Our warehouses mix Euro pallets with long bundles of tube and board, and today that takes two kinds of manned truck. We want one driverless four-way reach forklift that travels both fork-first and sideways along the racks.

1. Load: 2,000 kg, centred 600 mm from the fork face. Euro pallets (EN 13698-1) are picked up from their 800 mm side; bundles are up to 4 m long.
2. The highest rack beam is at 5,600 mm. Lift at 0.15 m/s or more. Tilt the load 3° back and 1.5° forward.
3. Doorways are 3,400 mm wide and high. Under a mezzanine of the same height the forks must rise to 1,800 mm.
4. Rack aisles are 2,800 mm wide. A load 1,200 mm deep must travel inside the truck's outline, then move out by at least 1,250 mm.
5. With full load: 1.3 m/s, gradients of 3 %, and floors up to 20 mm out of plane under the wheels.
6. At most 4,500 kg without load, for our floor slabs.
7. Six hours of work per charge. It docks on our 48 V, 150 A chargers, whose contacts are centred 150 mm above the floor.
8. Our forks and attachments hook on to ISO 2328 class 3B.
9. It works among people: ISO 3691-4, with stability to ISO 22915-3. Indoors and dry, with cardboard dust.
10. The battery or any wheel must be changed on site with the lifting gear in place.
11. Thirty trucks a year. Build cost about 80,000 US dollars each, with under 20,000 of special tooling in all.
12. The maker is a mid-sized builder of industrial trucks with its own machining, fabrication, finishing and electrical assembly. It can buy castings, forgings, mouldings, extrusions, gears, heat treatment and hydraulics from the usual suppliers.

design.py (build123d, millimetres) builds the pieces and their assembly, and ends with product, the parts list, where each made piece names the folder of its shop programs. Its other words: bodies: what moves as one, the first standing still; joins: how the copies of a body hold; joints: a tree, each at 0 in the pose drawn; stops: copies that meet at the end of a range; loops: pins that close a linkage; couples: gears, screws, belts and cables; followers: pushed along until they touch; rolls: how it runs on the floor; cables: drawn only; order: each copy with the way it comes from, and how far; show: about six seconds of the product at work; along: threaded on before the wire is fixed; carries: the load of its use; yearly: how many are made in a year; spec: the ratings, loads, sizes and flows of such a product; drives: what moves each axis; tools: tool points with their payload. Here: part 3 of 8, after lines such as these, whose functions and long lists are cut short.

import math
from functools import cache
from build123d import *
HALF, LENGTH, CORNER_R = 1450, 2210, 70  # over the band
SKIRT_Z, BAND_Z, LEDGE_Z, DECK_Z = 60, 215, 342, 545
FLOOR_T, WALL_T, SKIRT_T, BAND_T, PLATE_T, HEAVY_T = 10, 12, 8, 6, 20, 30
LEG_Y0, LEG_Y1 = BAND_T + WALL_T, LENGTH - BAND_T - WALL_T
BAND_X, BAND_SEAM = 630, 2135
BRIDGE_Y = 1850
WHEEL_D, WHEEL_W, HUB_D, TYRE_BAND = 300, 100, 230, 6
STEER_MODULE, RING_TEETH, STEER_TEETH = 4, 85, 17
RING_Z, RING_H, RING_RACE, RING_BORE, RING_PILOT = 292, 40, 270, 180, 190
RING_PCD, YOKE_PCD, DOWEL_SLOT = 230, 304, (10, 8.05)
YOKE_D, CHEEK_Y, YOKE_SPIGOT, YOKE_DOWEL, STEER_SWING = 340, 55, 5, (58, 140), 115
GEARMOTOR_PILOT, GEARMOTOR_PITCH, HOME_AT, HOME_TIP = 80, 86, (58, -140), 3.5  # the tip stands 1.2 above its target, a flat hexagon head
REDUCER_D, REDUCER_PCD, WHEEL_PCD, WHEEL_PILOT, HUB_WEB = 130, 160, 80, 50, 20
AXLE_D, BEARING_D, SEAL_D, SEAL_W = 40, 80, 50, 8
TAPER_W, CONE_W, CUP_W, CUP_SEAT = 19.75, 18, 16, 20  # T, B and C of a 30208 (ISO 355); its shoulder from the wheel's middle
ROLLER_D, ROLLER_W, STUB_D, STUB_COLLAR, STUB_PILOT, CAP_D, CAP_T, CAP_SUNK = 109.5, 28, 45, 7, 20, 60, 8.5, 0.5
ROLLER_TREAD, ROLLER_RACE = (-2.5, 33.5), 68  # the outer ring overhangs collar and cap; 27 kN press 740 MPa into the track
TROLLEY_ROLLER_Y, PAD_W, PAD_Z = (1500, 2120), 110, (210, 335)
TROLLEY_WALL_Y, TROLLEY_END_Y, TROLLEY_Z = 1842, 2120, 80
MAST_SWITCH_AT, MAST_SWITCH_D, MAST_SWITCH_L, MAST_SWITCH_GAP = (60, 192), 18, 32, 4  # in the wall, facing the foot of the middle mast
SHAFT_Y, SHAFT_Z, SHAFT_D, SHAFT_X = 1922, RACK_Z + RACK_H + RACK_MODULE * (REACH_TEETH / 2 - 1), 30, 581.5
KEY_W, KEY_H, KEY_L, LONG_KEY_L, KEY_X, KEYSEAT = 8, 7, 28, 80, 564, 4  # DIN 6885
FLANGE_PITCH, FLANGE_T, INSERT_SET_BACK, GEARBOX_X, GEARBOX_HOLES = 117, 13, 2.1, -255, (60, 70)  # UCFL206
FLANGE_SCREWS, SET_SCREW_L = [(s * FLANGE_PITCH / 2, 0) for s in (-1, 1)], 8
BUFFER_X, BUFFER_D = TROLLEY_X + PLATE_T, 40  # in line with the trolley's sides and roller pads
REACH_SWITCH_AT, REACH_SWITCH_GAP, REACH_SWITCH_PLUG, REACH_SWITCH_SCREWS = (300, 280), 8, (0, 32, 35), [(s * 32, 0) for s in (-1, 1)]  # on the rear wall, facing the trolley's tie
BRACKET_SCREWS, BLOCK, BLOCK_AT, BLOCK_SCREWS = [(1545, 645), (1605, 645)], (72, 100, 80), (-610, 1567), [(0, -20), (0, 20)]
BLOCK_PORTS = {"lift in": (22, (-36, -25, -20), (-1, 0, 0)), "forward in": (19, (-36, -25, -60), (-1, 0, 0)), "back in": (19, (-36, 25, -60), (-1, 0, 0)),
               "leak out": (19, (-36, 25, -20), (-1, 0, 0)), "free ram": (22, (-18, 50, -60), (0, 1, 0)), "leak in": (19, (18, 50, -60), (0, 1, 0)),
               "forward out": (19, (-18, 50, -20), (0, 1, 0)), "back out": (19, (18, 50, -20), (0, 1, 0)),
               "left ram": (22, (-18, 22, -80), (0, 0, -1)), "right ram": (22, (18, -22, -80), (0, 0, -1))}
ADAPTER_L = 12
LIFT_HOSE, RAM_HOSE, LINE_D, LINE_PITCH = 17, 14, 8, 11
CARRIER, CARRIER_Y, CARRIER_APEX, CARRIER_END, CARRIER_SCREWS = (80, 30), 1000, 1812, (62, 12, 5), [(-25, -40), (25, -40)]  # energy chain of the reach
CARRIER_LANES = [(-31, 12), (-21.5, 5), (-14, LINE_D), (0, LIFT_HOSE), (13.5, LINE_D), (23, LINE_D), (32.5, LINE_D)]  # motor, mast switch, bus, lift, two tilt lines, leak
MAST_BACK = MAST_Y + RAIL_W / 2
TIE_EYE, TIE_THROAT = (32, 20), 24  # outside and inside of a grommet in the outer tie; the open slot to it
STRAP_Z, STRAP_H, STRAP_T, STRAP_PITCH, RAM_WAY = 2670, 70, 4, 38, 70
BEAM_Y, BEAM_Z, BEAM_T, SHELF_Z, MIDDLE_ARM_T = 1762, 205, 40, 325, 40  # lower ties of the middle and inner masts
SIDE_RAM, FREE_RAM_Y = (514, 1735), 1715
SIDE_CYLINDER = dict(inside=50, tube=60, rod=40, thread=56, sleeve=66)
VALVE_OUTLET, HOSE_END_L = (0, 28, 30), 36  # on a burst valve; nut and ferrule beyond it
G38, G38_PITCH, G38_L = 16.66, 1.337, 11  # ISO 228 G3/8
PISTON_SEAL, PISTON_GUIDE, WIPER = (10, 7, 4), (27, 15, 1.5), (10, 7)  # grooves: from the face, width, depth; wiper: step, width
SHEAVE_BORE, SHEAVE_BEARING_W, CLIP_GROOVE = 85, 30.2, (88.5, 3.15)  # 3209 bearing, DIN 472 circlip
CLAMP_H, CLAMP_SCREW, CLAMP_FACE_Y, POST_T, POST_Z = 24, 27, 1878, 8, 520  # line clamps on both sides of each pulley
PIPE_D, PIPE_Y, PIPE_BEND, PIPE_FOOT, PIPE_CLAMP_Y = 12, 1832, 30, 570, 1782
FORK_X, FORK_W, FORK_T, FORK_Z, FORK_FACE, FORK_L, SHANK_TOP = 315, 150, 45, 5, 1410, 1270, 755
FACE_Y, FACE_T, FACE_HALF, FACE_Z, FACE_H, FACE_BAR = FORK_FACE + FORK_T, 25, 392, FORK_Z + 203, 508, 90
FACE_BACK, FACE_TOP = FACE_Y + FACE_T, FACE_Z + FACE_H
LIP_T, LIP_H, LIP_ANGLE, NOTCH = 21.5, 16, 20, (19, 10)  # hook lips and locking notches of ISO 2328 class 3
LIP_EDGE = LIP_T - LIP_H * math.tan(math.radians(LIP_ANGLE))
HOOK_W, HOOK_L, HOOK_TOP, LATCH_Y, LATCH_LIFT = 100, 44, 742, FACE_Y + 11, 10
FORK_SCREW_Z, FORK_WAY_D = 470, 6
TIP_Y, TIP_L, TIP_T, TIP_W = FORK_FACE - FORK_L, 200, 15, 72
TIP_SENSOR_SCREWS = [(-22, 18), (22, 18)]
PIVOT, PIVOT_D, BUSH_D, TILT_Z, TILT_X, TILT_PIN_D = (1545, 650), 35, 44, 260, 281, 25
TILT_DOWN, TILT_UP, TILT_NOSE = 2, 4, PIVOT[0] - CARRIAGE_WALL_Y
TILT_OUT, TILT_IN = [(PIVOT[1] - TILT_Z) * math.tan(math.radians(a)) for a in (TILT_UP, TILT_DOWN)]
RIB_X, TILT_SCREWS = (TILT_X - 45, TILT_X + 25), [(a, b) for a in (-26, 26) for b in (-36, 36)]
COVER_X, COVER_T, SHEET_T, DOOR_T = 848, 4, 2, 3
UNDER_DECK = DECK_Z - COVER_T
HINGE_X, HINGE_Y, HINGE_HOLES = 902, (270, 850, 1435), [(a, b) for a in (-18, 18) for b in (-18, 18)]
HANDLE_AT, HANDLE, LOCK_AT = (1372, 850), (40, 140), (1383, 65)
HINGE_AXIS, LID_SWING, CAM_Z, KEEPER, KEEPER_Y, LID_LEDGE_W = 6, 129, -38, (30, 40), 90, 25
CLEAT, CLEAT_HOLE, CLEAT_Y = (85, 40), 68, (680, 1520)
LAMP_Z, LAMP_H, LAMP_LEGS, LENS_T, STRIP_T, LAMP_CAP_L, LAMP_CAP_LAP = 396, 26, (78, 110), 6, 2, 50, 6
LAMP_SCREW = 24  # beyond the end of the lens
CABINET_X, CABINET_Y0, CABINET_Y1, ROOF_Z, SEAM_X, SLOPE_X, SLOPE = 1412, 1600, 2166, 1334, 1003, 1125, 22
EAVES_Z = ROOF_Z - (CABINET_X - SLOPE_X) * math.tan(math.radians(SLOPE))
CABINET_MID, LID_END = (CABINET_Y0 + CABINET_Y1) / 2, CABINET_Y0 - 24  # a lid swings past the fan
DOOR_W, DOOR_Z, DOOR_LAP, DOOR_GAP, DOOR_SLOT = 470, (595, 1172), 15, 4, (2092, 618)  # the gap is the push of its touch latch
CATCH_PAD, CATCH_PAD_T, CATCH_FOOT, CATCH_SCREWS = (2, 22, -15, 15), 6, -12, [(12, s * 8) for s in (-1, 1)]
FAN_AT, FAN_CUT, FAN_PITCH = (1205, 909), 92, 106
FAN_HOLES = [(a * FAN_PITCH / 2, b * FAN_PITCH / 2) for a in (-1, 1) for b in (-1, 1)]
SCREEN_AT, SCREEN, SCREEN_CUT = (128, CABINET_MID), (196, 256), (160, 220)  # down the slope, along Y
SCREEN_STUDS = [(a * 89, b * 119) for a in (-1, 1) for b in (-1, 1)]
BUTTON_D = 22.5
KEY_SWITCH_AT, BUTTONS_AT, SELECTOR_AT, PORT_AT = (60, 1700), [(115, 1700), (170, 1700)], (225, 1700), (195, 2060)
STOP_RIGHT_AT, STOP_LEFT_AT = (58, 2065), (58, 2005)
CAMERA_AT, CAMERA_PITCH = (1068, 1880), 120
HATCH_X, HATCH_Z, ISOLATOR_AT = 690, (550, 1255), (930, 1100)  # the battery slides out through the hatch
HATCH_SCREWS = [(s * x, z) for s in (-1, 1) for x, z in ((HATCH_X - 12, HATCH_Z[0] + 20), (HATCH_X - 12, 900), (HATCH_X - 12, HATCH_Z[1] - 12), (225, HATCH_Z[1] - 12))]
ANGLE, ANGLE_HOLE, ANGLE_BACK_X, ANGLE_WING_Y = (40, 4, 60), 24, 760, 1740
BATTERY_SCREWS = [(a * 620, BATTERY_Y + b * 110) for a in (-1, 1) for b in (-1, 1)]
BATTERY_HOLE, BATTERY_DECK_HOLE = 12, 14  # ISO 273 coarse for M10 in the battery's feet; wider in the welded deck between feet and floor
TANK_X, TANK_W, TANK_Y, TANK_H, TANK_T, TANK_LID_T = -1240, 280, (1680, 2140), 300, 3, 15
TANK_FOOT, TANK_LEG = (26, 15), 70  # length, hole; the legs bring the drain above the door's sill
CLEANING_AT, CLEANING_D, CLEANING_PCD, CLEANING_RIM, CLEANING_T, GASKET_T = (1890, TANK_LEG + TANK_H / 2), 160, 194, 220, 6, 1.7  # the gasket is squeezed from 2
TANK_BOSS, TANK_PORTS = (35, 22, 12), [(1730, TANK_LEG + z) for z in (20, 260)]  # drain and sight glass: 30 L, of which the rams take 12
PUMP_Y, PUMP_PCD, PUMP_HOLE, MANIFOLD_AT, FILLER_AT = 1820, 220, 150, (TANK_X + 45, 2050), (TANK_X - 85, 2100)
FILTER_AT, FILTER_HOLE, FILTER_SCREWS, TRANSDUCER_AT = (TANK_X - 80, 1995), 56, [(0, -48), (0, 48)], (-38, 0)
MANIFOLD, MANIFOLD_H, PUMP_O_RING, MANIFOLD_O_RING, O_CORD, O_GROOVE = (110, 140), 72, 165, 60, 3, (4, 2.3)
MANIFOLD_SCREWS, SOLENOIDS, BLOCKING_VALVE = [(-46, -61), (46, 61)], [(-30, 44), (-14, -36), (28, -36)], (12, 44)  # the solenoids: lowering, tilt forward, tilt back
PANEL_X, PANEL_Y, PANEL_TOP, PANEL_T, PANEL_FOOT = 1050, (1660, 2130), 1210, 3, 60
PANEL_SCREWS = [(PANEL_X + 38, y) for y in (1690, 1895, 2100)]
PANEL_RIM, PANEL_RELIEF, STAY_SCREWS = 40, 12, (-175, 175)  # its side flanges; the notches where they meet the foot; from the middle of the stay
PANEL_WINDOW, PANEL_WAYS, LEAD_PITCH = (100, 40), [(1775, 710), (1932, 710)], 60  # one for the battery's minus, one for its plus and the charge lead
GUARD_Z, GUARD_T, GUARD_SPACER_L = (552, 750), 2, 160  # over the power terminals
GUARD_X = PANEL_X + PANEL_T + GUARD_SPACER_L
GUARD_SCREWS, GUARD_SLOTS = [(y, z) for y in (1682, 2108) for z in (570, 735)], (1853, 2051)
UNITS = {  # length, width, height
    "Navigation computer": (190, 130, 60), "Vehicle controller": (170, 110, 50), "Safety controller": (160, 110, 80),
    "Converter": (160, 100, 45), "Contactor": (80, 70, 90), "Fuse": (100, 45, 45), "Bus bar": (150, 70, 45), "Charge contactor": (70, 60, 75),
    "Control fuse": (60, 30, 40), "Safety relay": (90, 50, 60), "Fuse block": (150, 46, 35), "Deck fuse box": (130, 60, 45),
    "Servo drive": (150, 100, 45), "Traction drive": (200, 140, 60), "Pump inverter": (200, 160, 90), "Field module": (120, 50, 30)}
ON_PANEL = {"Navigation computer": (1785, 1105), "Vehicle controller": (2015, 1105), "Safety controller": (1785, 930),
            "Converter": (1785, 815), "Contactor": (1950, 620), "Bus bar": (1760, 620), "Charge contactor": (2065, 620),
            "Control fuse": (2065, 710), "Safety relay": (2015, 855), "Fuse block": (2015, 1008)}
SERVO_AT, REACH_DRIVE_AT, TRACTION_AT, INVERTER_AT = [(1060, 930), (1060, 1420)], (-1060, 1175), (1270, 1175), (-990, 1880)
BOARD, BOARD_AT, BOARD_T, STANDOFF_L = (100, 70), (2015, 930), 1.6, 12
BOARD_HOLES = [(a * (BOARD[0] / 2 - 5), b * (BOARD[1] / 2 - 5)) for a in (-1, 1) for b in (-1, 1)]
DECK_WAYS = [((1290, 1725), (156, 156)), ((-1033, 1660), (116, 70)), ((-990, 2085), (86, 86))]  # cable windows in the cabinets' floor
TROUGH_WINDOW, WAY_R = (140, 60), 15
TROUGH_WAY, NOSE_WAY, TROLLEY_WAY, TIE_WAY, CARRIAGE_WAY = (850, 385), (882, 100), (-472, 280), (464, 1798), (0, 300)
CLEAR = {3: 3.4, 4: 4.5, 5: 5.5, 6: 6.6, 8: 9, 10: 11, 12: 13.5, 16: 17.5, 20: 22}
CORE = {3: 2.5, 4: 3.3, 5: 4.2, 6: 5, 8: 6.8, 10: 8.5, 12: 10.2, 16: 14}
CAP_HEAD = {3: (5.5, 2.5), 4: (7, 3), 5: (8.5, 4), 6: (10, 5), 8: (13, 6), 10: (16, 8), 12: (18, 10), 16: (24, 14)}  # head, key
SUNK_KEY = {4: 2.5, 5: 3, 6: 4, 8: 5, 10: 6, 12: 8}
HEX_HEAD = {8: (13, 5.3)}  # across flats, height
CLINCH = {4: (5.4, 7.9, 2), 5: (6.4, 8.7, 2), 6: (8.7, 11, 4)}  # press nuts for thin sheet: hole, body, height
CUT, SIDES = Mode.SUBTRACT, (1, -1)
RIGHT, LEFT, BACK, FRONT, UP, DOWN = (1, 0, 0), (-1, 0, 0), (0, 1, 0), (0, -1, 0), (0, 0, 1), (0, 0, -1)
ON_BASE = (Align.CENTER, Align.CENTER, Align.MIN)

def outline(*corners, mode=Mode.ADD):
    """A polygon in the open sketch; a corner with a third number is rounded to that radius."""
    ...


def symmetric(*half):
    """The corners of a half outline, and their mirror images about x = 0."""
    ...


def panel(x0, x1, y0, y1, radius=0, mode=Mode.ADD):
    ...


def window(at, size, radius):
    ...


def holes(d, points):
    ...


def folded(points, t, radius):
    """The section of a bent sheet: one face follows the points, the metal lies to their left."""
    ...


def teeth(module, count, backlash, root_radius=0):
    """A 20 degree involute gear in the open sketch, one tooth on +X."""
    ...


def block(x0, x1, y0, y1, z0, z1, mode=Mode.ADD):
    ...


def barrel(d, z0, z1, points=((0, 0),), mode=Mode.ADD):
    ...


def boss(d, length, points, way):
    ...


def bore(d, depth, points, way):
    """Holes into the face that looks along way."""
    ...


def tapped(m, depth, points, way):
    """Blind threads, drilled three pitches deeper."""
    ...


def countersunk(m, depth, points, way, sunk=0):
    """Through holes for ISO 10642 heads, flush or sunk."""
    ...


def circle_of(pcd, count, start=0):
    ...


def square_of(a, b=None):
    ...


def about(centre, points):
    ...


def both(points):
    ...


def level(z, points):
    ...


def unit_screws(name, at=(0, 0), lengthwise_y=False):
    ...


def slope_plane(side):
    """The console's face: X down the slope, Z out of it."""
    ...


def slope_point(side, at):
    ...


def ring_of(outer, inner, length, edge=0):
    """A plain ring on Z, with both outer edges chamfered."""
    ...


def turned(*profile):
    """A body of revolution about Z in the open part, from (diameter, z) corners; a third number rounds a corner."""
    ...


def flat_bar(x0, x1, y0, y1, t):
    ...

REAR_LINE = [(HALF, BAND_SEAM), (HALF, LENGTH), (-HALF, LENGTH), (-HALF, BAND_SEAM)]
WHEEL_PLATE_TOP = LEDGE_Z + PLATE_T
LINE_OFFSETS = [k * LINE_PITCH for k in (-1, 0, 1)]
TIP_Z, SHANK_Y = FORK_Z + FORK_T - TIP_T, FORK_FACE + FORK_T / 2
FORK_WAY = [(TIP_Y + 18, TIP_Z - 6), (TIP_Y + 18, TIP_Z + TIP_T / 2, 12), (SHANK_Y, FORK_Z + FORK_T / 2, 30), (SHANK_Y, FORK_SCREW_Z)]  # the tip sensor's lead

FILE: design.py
def make_fork():
    """Bought forging to ISO 2330 with ISO 2328 3B hooks; the lead runs inside it and leaves by a cross hole in the shank."""
    top, lip, lower = FORK_Z + FORK_T, FACE_Y + LIP_EDGE + 0.1, FACE_Z - 2
    with BuildPart() as p:
        with BuildSketch(Plane.YZ):
            outline((TIP_Y, TIP_Z), (TIP_Y + 60, TIP_Z), (TIP_Y + TIP_L - 40, TIP_Z - 8), (TIP_Y + TIP_L, FORK_Z), (FACE_Y, FORK_Z, 45), (FACE_Y, SHANK_TOP), (FORK_FACE, SHANK_TOP, 6), (FORK_FACE, top, 18), (TIP_Y, top))
        extrude(amount=FORK_W / 2, both=True)
        with BuildSketch():
            for s in SIDES:
                outline((s * TIP_W / 2, TIP_Y), (s * FORK_W / 2, TIP_Y), (s * FORK_W / 2, TIP_Y + TIP_L))
        extrude(amount=top, mode=CUT)
        with BuildSketch(Plane.YZ):
            outline((FACE_Y, FACE_TOP), (lip, FACE_TOP), (FACE_Y + LIP_T + 0.1, FACE_TOP - LIP_H), (FACE_Y + HOOK_L, FACE_TOP - LIP_H, 4), (FACE_Y + HOOK_L, HOOK_TOP, 15), (FACE_Y, HOOK_TOP))
            outline((FACE_Y, lower), (lip, lower), (FACE_Y + LIP_T + 0.1, lower + LIP_H), (FACE_Y + HOOK_L - 4, lower + LIP_H, 4), (FACE_Y + HOOK_L - 4, lower - 25, 15), (FACE_Y, lower - 25))
        extrude(amount=HOOK_W / 2, both=True)
        barrel(20, FACE_TOP - LIP_H, HOOK_TOP, [(0, LATCH_Y)], CUT)
        barrel(36, HOOK_TOP, SHANK_TOP, [(0, LATCH_Y)], CUT)  # room for the socket that tightens the latch
        with BuildLine(Plane.YZ) as way:
            FilletPolyline(*[corner[:2] for corner in FORK_WAY], radius=[corner[2] for corner in FORK_WAY[1:-1]])
        with BuildSketch(Plane.XY.offset(FORK_WAY[0][1])):
            with Locations((0, FORK_WAY[0][0])):
                Circle(FORK_WAY_D / 2)
        sweep(path=way.line, mode=CUT)
        bore(30, FORK_T - 10, [(0, FACE_Y, FORK_SCREW_Z)], BACK)
        bore(16, 10, [(0, FORK_FACE, FORK_SCREW_Z)], FRONT)
        bore(FORK_WAY_D + 1, FORK_W, [(FORK_W / 2, SHANK_Y, FORK_SCREW_Z)], RIGHT)
        tapped(4, 10, level(TIP_Z, about((0, TIP_Y), TIP_SENSOR_SCREWS)), DOWN)
    return p.part


LATCH_L = HOOK_TOP - FACE_TOP - 1


def make_latch_body():
    """Screws into the top hook up to its hexagon; the spring in its chamber keeps the pin in a notch."""
    with BuildPart() as p:
        turned((12.1, -LATCH_L), (20, -LATCH_L), (20, 0), (12.1, 0), (12.1, LATCH_LIFT - 16), (16.1, LATCH_LIFT - 16), (16.1, -20), (12.1, -20))
        hexagon(24, 0, 4)
        barrel(12.1, 0, 4, mode=CUT)
    return p.part


def make_latch_pin():
    tip = FACE_TOP - HOOK_TOP - NOTCH[1] + 1
    with BuildPart() as p:
        turned((0, tip), (10, tip), (12, tip + 1), (12, -20), (16, -20), (16, -16), (12, -16), (12, 5), (20, 5), (20, 11), (0, 11))
    return p.part


# ================================================================ deck covers
LAMP_SCREW_X, LAMP_SCREW_Y = HALF - CORNER_R - LAMP_LEGS[0] - LAMP_SCREW, CORNER_R + LAMP_LEGS[1] + LAMP_SCREW
LAMP_WIRE_Y = CORNER_R + 60


def make_deck_side_right():
    x = COVER_X + COVER_T
    with BuildPart() as p:
        with BuildSketch(Plane.XY.offset(LEDGE_Z)):
            folded([(x, 0), (HALF, 0), (HALF, BAND_SEAM)], COVER_T, CORNER_R - COVER_T)
        extrude(amount=UNDER_DECK - LEDGE_Z)
        with BuildSketch(Plane.XZ):  # clears the bend of the inner wall
            outline((x, UNDER_DECK), (x, UNDER_DECK - COVER_T), (x + COVER_T, UNDER_DECK))
        extrude(amount=-COVER_T, mode=CUT)
        bore(4, COVER_T, [(LAMP_SCREW_X, 0, LAMP_Z)], FRONT)
        bore(4, COVER_T, [(HALF, y, LAMP_Z) for y in (LAMP_SCREW_Y, LENGTH - LAMP_SCREW_Y)], RIGHT)
        bore(9, COVER_T, [(HALF, y, LAMP_Z) for y in (LAMP_WIRE_Y, LENGTH - LAMP_WIRE_Y)], RIGHT)
    return p.part


def make_deck_side_left():
    return mirror(make_deck_side_right(), about=Plane.YZ)


def make_deck_wall_right():
    with BuildPart() as p:
        with BuildSketch(Plane.XZ.offset(-CABINET_Y0)):
            folded([(HINGE_X - 1, DECK_Z), (COVER_X, DECK_Z), (COVER_X, LEDGE_Z)], COVER_T, COVER_T)
        extrude(amount=CABINET_Y0)
        barrel(CLINCH[5][0], UNDER_DECK, DECK_Z, [(HINGE_X + a, y + b) for y in HINGE_Y for a, b in HINGE_HOLES if a < 0], CUT)
    return p.part


def make_deck_wall_left():
    wall = mirror(make_deck_wall_right(), about=Plane.YZ)
    with BuildPart() as p:
        add(wall)
        with BuildSketch(Plane.YZ.offset(-COVER_X)):  # hoses and cables to the trough
            with Locations(TROUGH_WAY):
                RectangleRounded(*TROUGH_WINDOW, WAY_R)
        extrude(amount=-COVER_T, mode=CUT)
    return p.part


def make_valance():
    with BuildPart() as p:
        with BuildSketch(Plane.XY.offset(LEDGE_Z)):
            folded(REAR_LINE, COVER_T, CORNER_R - COVER_T)
        extrude(amount=UNDER_DECK - LEDGE_Z)
        bore(4, COVER_T, both([(LAMP_SCREW_X, LENGTH, LAMP_Z)]), BACK)
    return p.part


ANGLE_FEET = both([(ANGLE_BACK_X, CABINET_Y1 - SHEET_T - ANGLE_HOLE), (COVER_X + SHEET_T + ANGLE_HOLE, ANGLE_WING_Y)])
TANK_SCREWS = [(TANK_X + s * (TANK_W / 2 + TANK_FOOT[1]), y) for s in SIDES for y in (TANK_Y[0] + 80, TANK_Y[1] - 80)]

def make_rear_deck():
    with BuildPart() as p:
        with BuildSketch():
            outline(*symmetric((COVER_X, BRIDGE_Y), (COVER_X, CABINET_Y0), (HINGE_X + 1, CABINET_Y0), (HINGE_X + 1, LID_END + 2), (HALF, LID_END + 2),
                               (HALF, LENGTH, CORNER_R)))
            holes(BATTERY_DECK_HOLE, BATTERY_SCREWS)
            holes(CLINCH[6][0], ANGLE_FEET + PANEL_SCREWS + TANK_SCREWS)
            holes(CLINCH[5][0], unit_screws("Pump inverter", INVERTER_AT, True))
            for at, size in DECK_WAYS:
                window(at, size, WAY_R)
        extrude(amount=COVER_T)
    return p.part


def cleat(length, hole):
    with BuildPart() as p:
        with BuildSketch():
            outline((0, -CLEAT[1] / 2), (length, -CLEAT[1] / 2, 8), (length, CLEAT[1] / 2, 8), (0, CLEAT[1] / 2))
            holes(CLEAR[6], [(hole, 0)])
        extrude(amount=COVER_T)
    return p.part


def make_cleat():
    return cleat(CLEAT[0], CLEAT_HOLE)


def make_keeper():
    return flat_bar(0, KEEPER[0], -KEEPER[1] / 2, KEEPER[1] / 2, COVER_T)


def make_lid_ledge():
    """Bears the lid's edge along the hinge line."""
    return flat_bar(HINGE_X - LID_LEDGE_W / 2, HINGE_X + LID_LEDGE_W / 2, 2 * COVER_T, LID_END, COVER_T)


def make_lid():
    with BuildPart() as p:
        with BuildSketch():
            outline((HINGE_X + 1, 0), (HALF, 0, CORNER_R), (HALF, LID_END), (HINGE_X + 1, LID_END))
            holes(CLINCH[5][0], [(HINGE_X + a, y + b) for y in HINGE_Y for a, b in HINGE_HOLES if a > 0])
            window(HANDLE_AT, (HANDLE[0] - 10, HANDLE[1] - 34), 4)
            holes(CLINCH[4][0], [(HANDLE_AT[0], HANDLE_AT[1] + s * (HANDLE[1] / 2 - 8)) for s in SIDES])
            holes(BUTTON_D, [LOCK_AT])
        extrude(amount=COVER_T)
    return p.part


def corner_strip(inner, t, height, trim=0):
    """A strip round a corner whose centre is the origin: along the end wall, then the side."""
    out = CORNER_R + inner + t
    with BuildPart() as p:
        with BuildSketch():
            folded([(trim - LAMP_LEGS[0], -out), (out, -out), (out, LAMP_LEGS[1] - trim)], t, CORNER_R + inner)
        extrude(amount=height / 2, both=True)
    return p.part


def make_lamp_lens():
    return corner_strip(STRIP_T, LENS_T, LAMP_H)


def make_lamp_cap():
    """X runs away from the lens, Z out of the cover."""
    top = STRIP_T + LENS_T
    with BuildPart() as p:
        with BuildSketch():
            panel(-LAMP_CAP_LAP, LAMP_CAP_L - LAMP_CAP_LAP, -LAMP_H / 2 - 2.5, LAMP_H / 2 + 2.5, 2)
        extrude(amount=top + 2.4)
        block(-LAMP_CAP_LAP, 0.3, -LAMP_H / 2 - 0.3, LAMP_H / 2 + 0.3, 0, top, CUT)
        countersunk(4, top + 2.4, [(LAMP_SCREW, 0, top + 2.4)], UP)
    return p.part


# ================================================================ cabinets
GABLE = [(CABINET_X, DECK_Z), (CABINET_X, EAVES_Z, 2 * SHEET_T), (SLOPE_X, ROOF_Z, 2 * SHEET_T)]


def hood(side, fittings):
    """Outer wall, slope and top of a cabinet in one sheet."""
    line = [(side * x, z) for x, z, *_ in (*GABLE, (SEAM_X, ROOF_Z))][::side]
    with BuildPart() as p:
        with BuildSketch(Plane.XZ.offset(SHEET_T - CABINET_Y1)):
            folded(line, SHEET_T, SHEET_T)
        extrude(amount=CABINET_Y1 - CABINET_Y0 - 2 * SHEET_T)
        with BuildSketch(Plane.YZ.offset(side * CABINET_X)):
            panel(CABINET_MID - DOOR_W / 2 + DOOR_LAP, CABINET_MID + DOOR_W / 2 - DOOR_LAP, DOOR_Z[0] + DOOR_LAP, DOOR_Z[1] - DOOR_LAP, 8)
        extrude(amount=-side * SHEET_T, mode=CUT)
        bore(BUTTON_D, SHEET_T, [slope_point(side, at) for at in fittings], slope_plane(side).z_dir)
    return p.part


def make_hood_right():
    shell = hood(1, [KEY_SWITCH_AT, *BUTTONS_AT, SELECTOR_AT, STOP_RIGHT_AT, PORT_AT])
    with BuildPart() as p:
        add(shell)
        with BuildSketch(slope_plane(1)):
            with Locations(SCREEN_AT):
                RectangleRounded(*SCREEN_CUT, 3)
            with Locations(*about(SCREEN_AT, SCREEN_STUDS)):
                Circle(CLEAR[4] / 2)
        extrude(amount=-SHEET_T, mode=CUT)
        barrel(CLEAR[5], ROOF_Z - SHEET_T, ROOF_Z, [(CAMERA_AT[0], CAMERA_AT[1] + s * CAMERA_PITCH / 2) for s in SIDES], CUT)
        barrel(16, ROOF_Z - SHEET_T, ROOF_Z, [CAMERA_AT], CUT)
    return p.part


def make_hood_left():
    return hood(-1, [STOP_LEFT_AT])


def make_cabinet_front():
    with BuildPart() as p:
        with BuildSketch():
            outline((SEAM_X, DECK_Z), *GABLE, (SEAM_X, ROOF_Z))
            window(FAN_AT, (FAN_CUT, FAN_CUT), 3)
            holes(CLINCH[4][0], about(FAN_AT, FAN_HOLES))
        extrude(amount=SHEET_T)
    return p.part


def make_bridge_cheek():
    return flat_bar(COVER_X, SEAM_X - 1, DECK_Z, ROOF_Z - SHEET_T, SHEET_T)


def make_roof():
    with BuildPart() as p:
        with BuildSketch():
            outline(*symmetric((COVER_X, BRIDGE_Y, SHEET_T), (COVER_X, CABINET_Y0), (SEAM_X, CABINET_Y0), (SEAM_X, CABINET_Y1 - SHEET_T)))
        extrude(amount=SHEET_T)
    return p.part


def make_liner():
    y = CABINET_Y0 + SHEET_T
    with BuildPart() as p:
        with BuildSketch(Plane.XY.offset(DECK_Z)):
            folded([(-COVER_X, y), (-COVER_X, BRIDGE_Y), (COVER_X, BRIDGE_Y), (COVER_X, y)], SHEET_T, SHEET_T)
        extrude(amount=ROOF_Z - SHEET_T - DECK_Z)
        for s in SIDES:
            bore(CLEAR[6], SHEET_T, [(s * COVER_X, ANGLE_WING_Y, DECK_Z + ANGLE_HOLE)], (-s, 0, 0))
    return p.part


def make_back_wall():
    with BuildPart() as p:
        with BuildSketch():
            outline(*symmetric(*GABLE))
            panel(-HATCH_X + 25, HATCH_X - 25, DECK_Z - 20, HATCH_Z[1] - 25, 10, CUT)
            holes(CLINCH[4][0], HATCH_SCREWS)
            holes(CLEAR[6], both([(ANGLE_BACK_X, DECK_Z + ANGLE_HOLE)]))
            holes(BUTTON_D, [ISOLATOR_AT])
            for x, z in both([(FAN_AT[0], 1000 + 18 * k) for k in range(7)]):  # air outlets
                window((x, z), (140, 7), 3)
        extrude(amount=SHEET_T)
    return p.part


def make_hatch():
    with BuildPart() as p:
        with BuildSketch():
            panel(-HATCH_X, HATCH_X, *HATCH_Z, 8)
            holes(CLEAR[4], HATCH_SCREWS)
        extrude(amount=SHEET_T)
    return p.part


def make_door():
    with BuildPart() as p:
        with BuildSketch():
            panel(CABINET_MID - DOOR_W / 2, CABINET_MID + DOOR_W / 2, *DOOR_Z, 4)
            window(DOOR_SLOT, (14, 4), 1.5)
        extrude(amount=DOOR_T)
    return p.part


def make_catch_pad():
    with BuildPart() as p:
        add(flat_bar(*CATCH_PAD, CATCH_PAD_T))
        barrel(4, 0, CATCH_PAD_T, CATCH_SCREWS, CUT)
    return p.part


def angle_bar(length, d, places):
    """With a row of holes in the leg that lies along Y."""
    leg, t, _ = ANGLE
    with BuildPart() as p:
        with BuildSketch():
            outline((0, 0), (leg, 0), (leg, t), (t, t), (t, leg), (0, leg))
        extrude(amount=length / 2, both=True)
        bore(d, t, [(0, ANGLE_HOLE, z) for z in places], LEFT)
    return p.part


def make_shell_angle():
    bar = angle_bar(ANGLE[2], CLINCH[6][0], [0])
    with BuildPart() as p:
        add(bar)
        bore(CLEAR[6], ANGLE[1], [(ANGLE_HOLE, 0, 0)], FRONT)
    return p.part


def make_plate_stay():
    """Spans the right cabinet from wall to wall, and holds the top of the control plate; its wide holes take up the shell's error."""
    return angle_bar(CABINET_Y1 - CABINET_Y0 - 2 * SHEET_T, 10, STAY_SCREWS)


# ================================================================ tank and controls
def make_tank_shell():
    """Floor and both ends in one sheet."""
    with BuildPart() as p:
        with BuildSketch(Plane.YZ):
            folded([(TANK_Y[0], TANK_H), (TANK_Y[0], 0), (TANK_Y[1], 0), (TANK_Y[1], TANK_H)], TANK_T, TANK_T)
        extrude(amount=TANK_W / 2 - TANK_T, both=True)
    return p.part


def tank_side(service):
    with BuildPart() as p:
        with BuildSketch():
            panel(*TANK_Y, 0, TANK_LEG + TANK_H)
            if service:
                holes(CLEANING_D, [CLEANING_AT])
                holes(TANK_BOSS[1] + 2, TANK_PORTS)
        extrude(amount=TANK_T)
    return p.part


def make_tank_side():
    return tank_side(False)


def make_tank_front():
    """Faces the left door, with drain, sight glass and a hand hole to the strainer."""
    return tank_side(True)


def make_tank_boss():
    """ISO 9974 port M22 x 1.5."""
    return ring_of(*TANK_BOSS)


CLEANING_SCREWS = circle_of(CLEANING_PCD, 8)


def cleaning_disc(opening, screw_hole, t):
    with BuildPart() as p:
        add(ring_of(CLEANING_RIM, opening, t))
        barrel(screw_hole, 0, t, CLEANING_SCREWS, CUT)
    return p.part


def make_cleaning_ring():
    return cleaning_disc(CLEANING_D + 10, 6, FLOOR_T)


def make_cleaning_cover():
    return cleaning_disc(0, CLEAR[6], CLEANING_T)


def make_tank_foot():
    return cleat(*TANK_FOOT)


def make_tank_lid():
    with BuildPart() as p:
        with BuildSketch():
            panel(TANK_X - TANK_W / 2, TANK_X + TANK_W / 2, *TANK_Y, 4)
            holes(PUMP_HOLE, [(TANK_X, PUMP_Y)])
            holes(50, [MANIFOLD_AT])  # pressure hose up, return oil down
            holes(20, [FILLER_AT])
            holes(FILTER_HOLE, [FILTER_AT])
        extrude(amount=TANK_LID_T)
        screws = level(TANK_LID_T, about((TANK_X, PUMP_Y), circle_of(PUMP_PCD, 4, 45)) + about(MANIFOLD_AT, MANIFOLD_SCREWS) + about(FILTER_AT, FILTER_SCREWS))
        bore(8, 10, screws, UP)  # blind, so that no oil passes the O-rings
        bore(CORE[8], 12, screws, UP)
    return p.part


def make_control_plate():
    """A tray on a foot. Its side flanges stiffen it, and shut the ends of the terminal guard."""
    x, (y0, y1), low, nose = PANEL_X + PANEL_T, PANEL_Y, DECK_Z + PANEL_RELIEF, GUARD_X + GUARD_T
    with BuildPart() as p:
        with BuildSketch(Plane.XY.offset(low)):
            folded([(nose, y1), (PANEL_X, y1), (PANEL_X, y0), (nose, y0)], PANEL_T, PANEL_T)
        extrude(amount=PANEL_TOP - low)
        with BuildSketch(Plane.XZ.offset(-y1)):
            outline((nose, GUARD_Z[1]), (nose, PANEL_TOP), (PANEL_X + PANEL_RIM, PANEL_TOP), (PANEL_X + PANEL_RIM, GUARD_Z[1] + 120, 40))
        extrude(amount=y1 - y0, mode=CUT)
        with BuildSketch(Plane.XZ.offset(PANEL_RELIEF - y1)):
            folded([(PANEL_X, low), (PANEL_X, DECK_Z), (PANEL_X + PANEL_FOOT, DECK_Z)], PANEL_T, PANEL_T)
        extrude(amount=y1 - y0 - 2 * PANEL_RELIEF)
        barrel(CLEAR[6], DECK_Z, DECK_Z + PANEL_T, PANEL_SCREWS, CUT)
        bore(CLINCH[6][0], PANEL_T, [(x, CABINET_MID + y, PANEL_TOP - ANGLE_HOLE) for y in STAY_SCREWS], RIGHT)
        bore(CLINCH[5][0], PANEL_T, [(x, y, z) for y, z in GUARD_SCREWS + [q for name, at in ON_PANEL.items() for q in unit_screws(name, at)]], RIGHT)
        bore(4.2, PANEL_T, [(x, y, z) for y, z in about(BOARD_AT, BOARD_HOLES)], RIGHT)
        with BuildSketch(Plane.YZ.offset(PANEL_X)):
            with Locations(*PANEL_WAYS):
                RectangleRounded(*PANEL_WINDOW, WAY_R)
        extrude(amount=PANEL_T, mode=CUT)
    return p.part


def make_terminal_guard():
    """Screwed over contactors, bus bar and control fuse. Notches and slots let it off without undoing a lead."""
    x, (low, top), y0, y1 = GUARD_X + GUARD_T, GUARD_Z, PANEL_Y[0] + PANEL_T + 2, PANEL_Y[1] - PANEL_T - 2
    (bus_y, z), charge_y = ON_PANEL["Bus bar"], ON_PANEL["Charge contactor"][0] + UNITS["Charge contactor"][0] / 2 - 16
    with BuildPart() as p:
        with BuildSketch(Plane.XZ.offset(-y1)):
            folded([(x, low), (x, top), (PANEL_X + PANEL_T + 2, top)], GUARD_T, 2 * GUARD_T)
        extrude(amount=y1 - y0)
        with BuildSketch(Plane.YZ.offset(GUARD_X)):
            panel(bus_y - 37, bus_y + 35, low - 10, z + 22, 8)
            panel(charge_y - 11, charge_y + 11, low - 10, z + 11, 8)
        extrude(amount=GUARD_T, mode=CUT)
        with BuildSketch(Plane.XY.offset(top)):
            for y in GUARD_SLOTS:
                panel(PANEL_X - 10, GUARD_X - 28, y - 5, y + 5, 4)
        extrude(amount=-GUARD_T, mode=CUT)
        bore(CLEAR[5], GUARD_T, [(x, y, z) for y, z in GUARD_SCREWS], RIGHT)
    return p.part


def make_valve_board():
    with BuildPart() as p:
        with BuildSketch():
            Rectangle(*BOARD)
            holes(3.2, BOARD_HOLES)
        extrude(amount=BOARD_T)
    return p.part


# ================================================================ standard parts
@cache
def screw(standard, m, length):
    """ISO 4762 cap, ISO 7380 button or ISO 10642 countersunk screw."""
    with BuildPart() as p:
        barrel(m, -length, 0)
        if standard == "ISO4762":
            top, key = m, CAP_HEAD[m][1]
            barrel(CAP_HEAD[m][0], 0, top)
        elif standard == "ISO7380":
            top, key, d = 0.55 * m, SUNK_KEY[m], (1.9 if m < 6 else 1.75) * m
            turned((0, 0), (d, 0), (d, 0.08 * m), (0.85 * d, 0.28 * m), (0.45 * d, top), (0, top))
        else:
            top, key = 0, SUNK_KEY[m]
            turned((0, 0), (2.24 * m, 0), (m, -0.62 * m), (0, -0.62 * m))
        with BuildSketch(Plane.XY.offset(top)):
            RegularPolygon(key / 2, 6, major_radius=False)
        extrude(amount=-0.45 * m, mode=CUT)
    return p.part


def hexagon(flats, z0, z1):
    with BuildSketch(Plane.XY.offset(z0)) as section:
        RegularPolygon(flats / 2, 6, major_radius=False)
    extrude(section.sketch, amount=z1 - z0)


def hexagon_screw(m, length):
    """ISO 4017."""
    flats, height = HEX_HEAD[m]
    with BuildPart() as p:
        barrel(m, -length, 0)
        hexagon(flats, 0, height)
    return p.part


def nut(m, flats, height):
    with BuildPart() as p:
        hexagon(flats, 0, height)
        barrel(m, 0, height, mode=CUT)
    return p.part


def clinch_nut(m):
    hole, body, height = CLINCH[m]
    with BuildPart() as p:
        turned((m, -0.9), (hole, -0.9), (hole, 0), (body, 0), (body, height), (m, height))
    return p.part


def o_ring(inside):
    with BuildPart() as p:
        Torus((inside + O_CORD) / 2, O_CORD / 2)
    return p.part


def o_groove(inside):
    """In the underside of the open part."""
    with BuildSketch() as groove:
        Circle((inside + O_CORD + O_GROOVE[0]) / 2)
        Circle((inside + O_CORD - O_GROOVE[0]) / 2, mode=CUT)
    extrude(groove.sketch, amount=O_GROOVE[1], mode=CUT)


def make_circlip():
    """DIN 472, 85 x 3."""
    with BuildPart() as p:
        add(ring_of(CLIP_GROOVE[0], 77, 3))
        block(30, 50, -9, 9, 0, 3, CUT)
    return p.part


def bearing_ring(hole, outside, width, outer):
    """One ring of a rolling bearing, with half of the rollers' room."""
    race, gap = (hole + outside) / 2 - 2, 0.1 if outer else 0
    path = [(race + gap, 0), (race + gap, 4 - gap / 2), (race + 5 + gap, 4 - gap / 2), (race + 5 + gap, width - 4 + gap / 2), (race + gap, width - 4 + gap / 2), (race + gap, width)]
    seat, edge = (outside, outside - 2) if outer else (hole, hole + 2)
    with BuildPart() as p:
        turned((seat, 1), (edge, 0), *path, (edge, width), (seat, width - 1))
    return p.part


def make_roller():
    """The outer ring of a mast roller."""
    (near, far), race = ROLLER_TREAD, ROLLER_RACE + 0.1
    with BuildPart() as p:
        turned((ROLLER_D, near + 1), (ROLLER_D - 2, near), (race, near), (race, 3.95), (race + 5, 3.95), (race + 5, ROLLER_W - 3.95), (race, ROLLER_W - 3.95), (race, far), (ROLLER_D - 2, far), (ROLLER_D, far - 1))
    return p.part


def make_roller_race():
    """Its inner ring with the rollers."""
    with BuildPart() as p:
        turned((STUB_D, 1), (STUB_D + 2, 0), (ROLLER_RACE, 0), (ROLLER_RACE, 4), (ROLLER_RACE + 5, 4), (ROLLER_RACE + 5, ROLLER_W - 4), (ROLLER_RACE, ROLLER_W - 4), (ROLLER_RACE, ROLLER_W),
               (STUB_D + 2, ROLLER_W), (STUB_D, ROLLER_W - 1))
    return p.part


def make_taper_cup():
    """Its back lies on z = 0."""
    with BuildPart() as p:
        turned((66, 0), (BEARING_D - 2, 0), (BEARING_D, 1), (BEARING_D, CUP_W), (74, CUP_W))
    return p.part


def make_taper_cone():
    """With its rollers, in the cup."""
    front = TAPER_W - CONE_W
    with BuildPart() as p:
        turned((AXLE_D, front + 1), (AXLE_D + 2, front), (65.95 + front / 2, front), (73.95, CUP_W), (58, CUP_W + 1), (58, TAPER_W), (AXLE_D + 2, TAPER_W), (AXLE_D, TAPER_W - 1))
    return p.part


def dowel(d, length):
    """ISO 2338."""
    return ring_of(d, 0, length, d / 10)


def parallel_key(length):
    with BuildPart() as p:
        with BuildSketch():
            SlotOverall(length, KEY_W)
        extrude(amount=KEY_H)
    return p.part


def set_screw(m, length):
    """ISO 4026."""
    with BuildPart() as p:
        turned((0, -length), (m - 1.2, -length), (m, 0.6 - length), (m, 0), (0, 0))
        with BuildSketch():
            RegularPolygon(m / 4, 6, major_radius=False)
        extrude(amount=-0.38 * length, mode=CUT)
    return p.part


SET_SEATS = {"Flange insert": (SHAFT_D, 44, 35), "Reach output": (SHAFT_D, 62, -54), "Shaft collar": (PIVOT_D, 56, 8), "Tilt ram": (TILT_PIN_D, 40, TILT_NOSE)}  # shaft, collar, height


def set_screw_hole(name):
    shaft, collar, z = SET_SEATS[name]
    bore(6, collar / 2 - 5, [(0, collar / 2, z)], BACK)


def make_shaft_collar():
    with BuildPart() as p:
        add(ring_of(56, PIVOT_D, 16, 1))
        set_screw_hole("Shaft collar")
    return p.part


# ================================================================ bought drive units
BOND_LINE = [(HUB_D + 2 * TYRE_BAND + step, z) for step, z in ((0, WHEEL_W / 2), (0, 20), (4, 20), (4, -20), (0, -20), (0, -WHEEL_W / 2))]  # a rib keys the tread to its band


def make_tyre():
    half = WHEEL_W / 2
    with BuildPart() as p:
        turned((WHEEL_D - 16, -half), (WHEEL_D, 6 - half), (WHEEL_D, half - 6), (WHEEL_D - 16, half), *BOND_LINE)
    return p.part


def make_tyre_band():
    with BuildPart() as p:
        turned((HUB_D, -WHEEL_W / 2), (HUB_D, WHEEL_W / 2), *BOND_LINE)
    return p.part


def make_slewing_ring():
    with BuildPart() as p:
        with BuildSketch(Plane.XY.offset(RING_Z).rotated((0, 0, 90 + 180 / RING_TEETH))):
            teeth(STEER_MODULE, RING_TEETH, 0.2)
            holes(RING_RACE + 0.1, [(0, 0)])
        extrude(amount=RING_H)
        barrel(RING_RACE + 10.1, RING_Z + 19.95, RING_Z + 30.05, mode=CUT)
        tapped(12, 24, level(RING_Z, circle_of(YOKE_PCD, 8)), DOWN)
        tapped(8, 12, level(RING_Z + RING_H, [HOME_AT]), UP)
        with BuildSketch(Plane.XY.offset(RING_Z)):  # the yoke's dowel is free along the radius, so that only the spigot centres
            with Locations(YOKE_DOWEL):
                SlotOverall(*DOWEL_SLOT, rotation=math.degrees(math.atan2(YOKE_DOWEL[1], YOKE_DOWEL[0])))
        extrude(amount=12, mode=CUT)
    return p.part


def make_slewing_hub():
    z = RING_Z + 10
    with BuildPart() as p:
        turned((RING_BORE, z), (RING_RACE, z), (RING_RACE, z + 10), (RING_RACE + 10, z + 10), (RING_RACE + 10, z + 20), (RING_RACE, z + 20), (RING_RACE, LEDGE_Z),
               (RING_PILOT, LEDGE_Z), (RING_PILOT, LEDGE_Z + 7), (RING_PILOT - 2, LEDGE_Z + 8), (RING_BORE, LEDGE_Z + 8))
        tapped(12, 24, level(LEDGE_Z, circle_of(RING_PCD, 12, 15)), UP)
    return p.part


PINION_Z = RING_Z + 1 - WHEEL_PLATE_TOP  # below the gearmotor's flange
GEARMOTOR_FLANGE, GEARMOTOR_AXIS = 12, 82


def make_steering_gearmotor():
    """Right-angle head on Z; the motor lies along +X."""
    with BuildPart() as p:
        with BuildSketch():
            RectangleRounded(110, 110, 10)
            holes(CLEAR[8], square_of(GEARMOTOR_PITCH))
        extrude(amount=GEARMOTOR_FLANGE)
        barrel(GEARMOTOR_PILOT, -8, 0)
        barrel(88, GEARMOTOR_FLANGE, 125)
        boss(72, 70, [(0, 0, GEARMOTOR_AXIS)], RIGHT)
        with BuildSketch(Plane.YZ.offset(70)):
            with Locations((0, GEARMOTOR_AXIS)):
                RectangleRounded(80, 80, 10)
        extrude(amount=135)
        boss(68, 28, [(205, 0, GEARMOTOR_AXIS)], RIGHT)  # brake and absolute encoder
        boss(24, 110, [(170, -55, GEARMOTOR_AXIS)], BACK)  # hybrid plug, either side
        barrel(35.1, -8, 60, mode=CUT)
    return p.part


def make_steering_output():
    top = PINION_Z + RING_H - 4
    with BuildPart() as p:
        turned((0, PINION_Z + 0.5), (25, PINION_Z + 0.5), (25, top), (35, top), (35, 59.9), (0, 59.9))
        block(9, 15.5, -KEY_W / 2, KEY_W / 2, PINION_Z + 4, top - 3)  # DIN 6885 key
        tapped(8, 18, [(0, 0, PINION_Z + 0.5)], DOWN)
    return p.part


REDUCER_FLANGE, OUTPUT_FACE = CHEEK_Y + PLATE_T, HUB_WEB - WHEEL_W / 2
MOTOR_Z = (REDUCER_FLANGE + 20, 205)


def make_reducer_housing():
    """Z is the wheel's axis, from its middle toward the motor."""
    with BuildPart() as p:
        turned((100.1, -14), (REDUCER_D - 4, -14), (REDUCER_D, -12), (REDUCER_D, REDUCER_FLANGE), (186, REDUCER_FLANGE), (186, MOTOR_Z[0]), (30.1, MOTOR_Z[0]), (30.1, 40), (100.1, 40))
        barrel(10, REDUCER_FLANGE, MOTOR_Z[0], circle_of(REDUCER_PCD, 8, 22.5), CUT)
    return p.part


def make_reducer_output():
    with BuildPart() as p:
        turned((0, OUTPUT_FACE - 10), (WHEEL_PILOT - 2, OUTPUT_FACE - 10), (WHEEL_PILOT, OUTPUT_FACE - 9), (WHEEL_PILOT, OUTPUT_FACE), (110, OUTPUT_FACE), (110, -14.1), (100, -14.1), (100, 39.9), (0, 39.9))
        tapped(10, 20, level(OUTPUT_FACE, circle_of(WHEEL_PCD, 8)), DOWN)
    return p.part


def make_traction_stator():
    z0, z1 = MOTOR_Z
    with BuildPart() as p:
        barrel(168, z0, z1)
        for k in range(7):
            barrel(182, z0 + 16 * k, z0 + 16 * k + 7)
        block(-38, 38, 70, 100, z0 + 8, z0 + 68)  # terminal box
        barrel(100.6, z0 + 14.5, z1 - 14.5, mode=CUT)
        barrel(30.1, z0, z1, mode=CUT)
    return p.part


def make_traction_rotor():
    with BuildPart() as p:
        barrel(30, 40.1, MOTOR_Z[1] + 33)
        barrel(100, MOTOR_Z[0] + 14.6, MOTOR_Z[1] - 14.6)
    return p.part


def make_traction_brake():
    return ring_of(128, 30.1, 25, 2)


def make_traction_encoder():
    with BuildPart() as p:
        barrel(58, 0, 17)
        barrel(30.1, 0, 8.2, mode=CUT)
    return p.part


def make_home_switch():
    with BuildPart() as p:
        barrel(12, -PLATE_T - HOME_TIP, 22)
        hexagon(17, 0, 4)
    return p.part


def make_mast_switch():
    """Sees the middle mast's beam only while the main lift is down."""
    with BuildPart() as p:
        barrel(MAST_SWITCH_D, BEAM_Y + BEAM_T + MAST_SWITCH_GAP - TROLLEY_WALL_Y, MAST_SWITCH_L)
        hexagon(24, 0, 4)
    return p.part


def make_reach_switch():
    """Sees the trolley's tie only while the mast is drawn in. Z stands out of the rear wall, Y is up."""
    x, top, z = REACH_SWITCH_PLUG
    with BuildPart() as p:
        with BuildSketch():
            RectangleRounded(78, 40, 4)
            holes(CLEAR[5], REACH_SWITCH_SCREWS)
        extrude(amount=5)
        block(-20, 20, -20, 20, 5, LEG_Y1 - TROLLEY_END_Y - REACH_SWITCH_GAP)
        boss(12, top, [(x, 0, z)], BACK)  # keyed M12 plug
    return p.part


def make_reach_gearmotor():
    """About the cross shaft, which lies along X."""
    front = TROLLEY_WALL_Y - SHAFT_Y
    with BuildPart() as p:
        with BuildSketch(Plane.YZ):
            outline((front, -72), (168, -72, 60), (168, 72, 60), (front, 72))
            holes(55.1, [(0, 0)])
        extrude(amount=45, both=True)
        boss(124, 240, [(45, 100, 0)], RIGHT)
        boss(108, 40, [(285, 100, 0)], RIGHT)  # brake
        boss(58, 25, [(325, 100, 0)], RIGHT)  # absolute encoder
        block(180, 250, 70, 130, 50, 90)  # terminal box
        tapped(10, 18, [(x, front, z) for x, z in square_of(*GEARBOX_HOLES)], FRONT)
    return p.part


def make_reach_output():
    """Hollow shaft with a keyway."""
    with BuildPart() as p:
        turned((SHAFT_D, -62), (62, -62), (62, -45.1), (55, -45.1), (55, 45.1), (62, 45.1), (62, 50), (SHAFT_D, 50))
        block(0, SHAFT_D / 2 + 3.3, -KEY_W / 2, KEY_W / 2, -62, 50, CUT)
        set_screw_hole("Reach output")
    return p.part


def make_flange_housing():
    with BuildPart() as p:
        with BuildSketch():
            outline((84, 0, 15), (0, 45, 40), (-84, 0, 15), (0, -45, 40))
            with Locations(*FLANGE_SCREWS):
                Circle(15)
            holes(16, FLANGE_SCREWS)
        extrude(amount=FLANGE_T)
        barrel(78, FLANGE_T, 31)
        barrel(44.1, 0, 31, mode=CUT)
        barrel(50.1, 9.95, 22.05, mode=CUT)
    return p.part


def make_flange_insert():
    with BuildPart() as p:
        turned((SHAFT_D, INSERT_SET_BACK), (44, INSERT_SET_BACK), (44, 10), (50, 10), (50, 22), (44, 22), (44, 40.2), (SHAFT_D, 40.2))
        set_screw_hole("Flange insert")
    return p.part


BUFFER_L = LEG_Y1 - TROLLEY_ROLLER_Y[1] - PAD_W / 2


def make_buffer():
    """Short and hard, since the mast stands close before the cabinets' liner."""
    with BuildPart() as p:
        turned((0, -WALL_T), (10, -WALL_T), (10, 0), (BUFFER_D, 0), (BUFFER_D, BUFFER_L), (0, BUFFER_L))
    return p.part


def make_tilt_cylinder():
    """Block cylinder; Z runs back from its mounting face."""
    with BuildPart() as p:
        with BuildSketch():
            RectangleRounded(76, 100, 6)
        extrude(amount=112)
        barrel(40.1, 0, 30, mode=CUT)
        barrel(50.1, 30, 55 + TILT_OUT + TILT_IN, mode=CUT)
        tapped(10, 18, level(0, TILT_SCREWS), DOWN)
    return p.part

def make_tilt_ram():
    with BuildPart() as p:
        barrel(40, TILT_NOSE - 24, 30 + TILT_OUT)
        barrel(50, 30 + TILT_OUT, 55 + TILT_OUT)
        bore(TILT_PIN_D, 40, [(20, 0, TILT_NOSE)], RIGHT)
        set_screw_hole("Tilt ram")
    return p.part


# ================================================================ bought hydraulic parts and chain ends
def piston_seal(inside, **_):
    """Polyurethane, at its free size: the bore squeezes it by 13 %."""
    _, width, depth = PISTON_SEAL
    root, lip = inside - 2 * depth, inside + 1.2
    with BuildPart() as p:
        turned((root, 0.1), (root + 2, 0.1), (lip, 2.5), (lip, width - 2.5), (root + 2, width - 0.1), (root, width - 0.1))
    return p.part


def guide_ring(inside, **_):
    return ring_of(inside - 0.04, inside - 2 * PISTON_GUIDE[2], PISTON_GUIDE[1] - 0.2)


def wiper(rod, **_):
    return ring_of(rod + WIPER[0], rod, WIPER[1])


def chain_anchor(stud):
    with BuildPart() as p:
        barrel(16, -stud, 0)
        block(-15, 15, -11, 11, 0, 55)
        for x in (-9, 0, 9):
            block(x - 2.4, x + 2.4, -11, 11, 28, 55, CUT)
        boss(6, 30, [(-15, 0, 44)], RIGHT)
    return p.part


def make_burst_valve():
    """Long banjo type; its G3/8 outlet points to +Y, and stands 26 off the barrel for the hose's nut and a spanner."""
    _, out, z = VALVE_OUTLET
    with BuildPart() as p:
        barrel(16, -12, 0)
        barrel(26, 0, z + 10)
        hexagon(22, z + 10, z + 16)
        boss(G38, out, [(0, 0, z)], BACK)
        barrel(10, -12, z + 6, mode=CUT)
        bore(9, out, [VALVE_OUTLET], BACK)
    return p.part


def make_hose_end():
    """Swivel nut and crimped ferrule at a ram; the other hose ends aren't drawn."""
    with BuildPart() as p:
        hexagon(22, -G38_L, 6)
        barrel(21, 6, HOSE_END_L)
        barrel(G38, -G38_L, 0, mode=CUT)
        barrel(9, 0, HOSE_END_L, mode=CUT)
    return p.part


def make_tie_grommet():
    """Slit, so that it wraps round the lines; it then snaps into an eye of the outer tie and shuts its throat."""
    (d, hole), lip = TIE_EYE, 3
    with BuildPart() as p:
        turned((hole, -lip), (d + 2 * lip, -lip), (d + 2 * lip, 0), (d, 0), (d, PLATE_T), (d + 2 * lip, PLATE_T), (d + 2 * lip, PLATE_T + lip), (hole, PLATE_T + lip))
        block(-0.25, 0.25, 0, d, -lip, PLATE_T + lip, CUT)
    return p.part


def make_pipe_union():
    with BuildPart() as p:
        barrel(12, -12, 0)
        hexagon(19, 0, 22)
        barrel(PIPE_D, 6, 22, mode=CUT)
        barrel(6, -12, 6, mode=CUT)
    return p.part


def make_breather():
    with BuildPart() as p:
        barrel(12, -12, 0)
        hexagon(17, 0, 10)
    return p.part


def make_pipe_coupling():
    with BuildPart() as p:
        hexagon(22, -22, 22)
        barrel(28, -6, 6)
        barrel(PIPE_D, -22, 22, mode=CUT)
    return p.part


def make_pipe_clamp():
    with BuildPart() as p:
        with BuildSketch():
            panel(-22, 22, PIPE_CLAMP_Y - PIPE_Y - 12, 14, 3)
            holes(PIPE_D, [(0, 0)])
            holes(CLEAR[6], [(0, PIPE_CLAMP_Y - PIPE_Y)])
        extrude(amount=18)
    return p.part


def slit_clamp(d, offsets):
    """Lines lie side by side along X, in holes 0.4 under their size; the screw draws the slit shut."""
    with BuildPart() as p:
        block(-CLAMP_SCREW - 8, 19, -10, 10, 0, CLAMP_H)
        bore(d - 0.4, 20, [(x, 10, CLAMP_H / 2) for x in offsets], BACK)
        block(-CLAMP_SCREW - 8, offsets[-1], -10, 10, CLAMP_H / 2 - 0.5, CLAMP_H / 2 + 0.5, CUT)
        barrel(CLEAR[5], 0, CLAMP_H, [(-CLAMP_SCREW, 0)], CUT)
    return p.part


def make_line_clamp():
    return slit_clamp(LINE_D, LINE_OFFSETS)


def make_hose_clamp():
    return slit_clamp(LIFT_HOSE, [0])


def carrier_end(hand):
    """End link of the energy chain, which leaves toward +Y; its comb grips each line."""
    (width, height), (length, comb, base) = CARRIER, CARRIER_END
    with BuildPart() as p:
        block(-width / 2, width / 2, -length, 0, 0, base)
        block(-width / 2, width / 2, -comb, 0, 0, height)
        for x, d in CARRIER_LANES:
            bore(d - 0.4, comb, [(hand * x, 0, height / 2)], BACK)
        countersunk(5, base, level(base, CARRIER_SCREWS), UP)
    return p.part


def make_hose_block():
    """Shares the lift oil among the three rams, and passes the other lines through."""
    with BuildPart() as p:
        Box(*BLOCK, align=(Align.CENTER, Align.CENTER, Align.MAX))
        for flats, at, way in BLOCK_PORTS.values():
            with BuildSketch(Plane(origin=at, z_dir=way)):
                RegularPolygon(flats / 2, 6, major_radius=False)
                Circle(flats / 5, mode=CUT)
            extrude(amount=ADAPTER_L)
        tapped(6, 12, level(0, BLOCK_SCREWS), UP)
    return p.part


def make_ram_pad():
    """The strap draws the barrel 2 into it."""
    return flat_bar(-25, 25, -STRAP_H / 2, STRAP_H / 2, SIDE_RAM[1] - SIDE_CYLINDER["tube"] / 2 - MAST_BACK + 2)


def make_pump_set():
    """Motor on a bell flange, the gear pump and its strainer below. With all rams out, 75 of oil stand over the strainer."""
    with BuildPart() as p:
        turned((0, -295), (60, -295), (60, -240), (30, -240), (30, -190), (110, -190), (110, -70), (PUMP_HOLE - 1, -60), (PUMP_HOLE - 1, 0), (245, 0), (245, 12), (170, 12), (170, 30),
               (186, 30), (186, 290), (160, 310), (0, 310))
        barrel(CLEAR[8], 0, 12, circle_of(PUMP_PCD, 4, 45), CUT)
        block(80, 122, -45, 45, 150, 240)  # terminal box
        o_groove(PUMP_O_RING)
    return p.part


def make_valve_block():
    """The blocking valve lies in the lift line, in series with the lowering valve; its spring shuts it."""
    with BuildPart() as p:
        Box(*MANIFOLD, MANIFOLD_H, align=ON_BASE)
        barrel(34, MANIFOLD_H, 135, [*SOLENOIDS, BLOCKING_VALVE])
        barrel(22, MANIFOLD_H, 100, [(34, 6)])  # relief cartridge
        barrel(CLEAR[8], 0, MANIFOLD_H, MANIFOLD_SCREWS, CUT)
        bore(14, 14, [(*TRANSDUCER_AT, MANIFOLD_H)], UP)
        o_groove(MANIFOLD_O_RING)
    return p.part


def make_pressure_sensor():
    """In the lift line behind the holding valve: it weighs the load, and sees a slack chain."""
    with BuildPart() as p:
        barrel(14, -12, 0)
        hexagon(19, 0, 10)
        barrel(18, 10, 55)
    return p.part
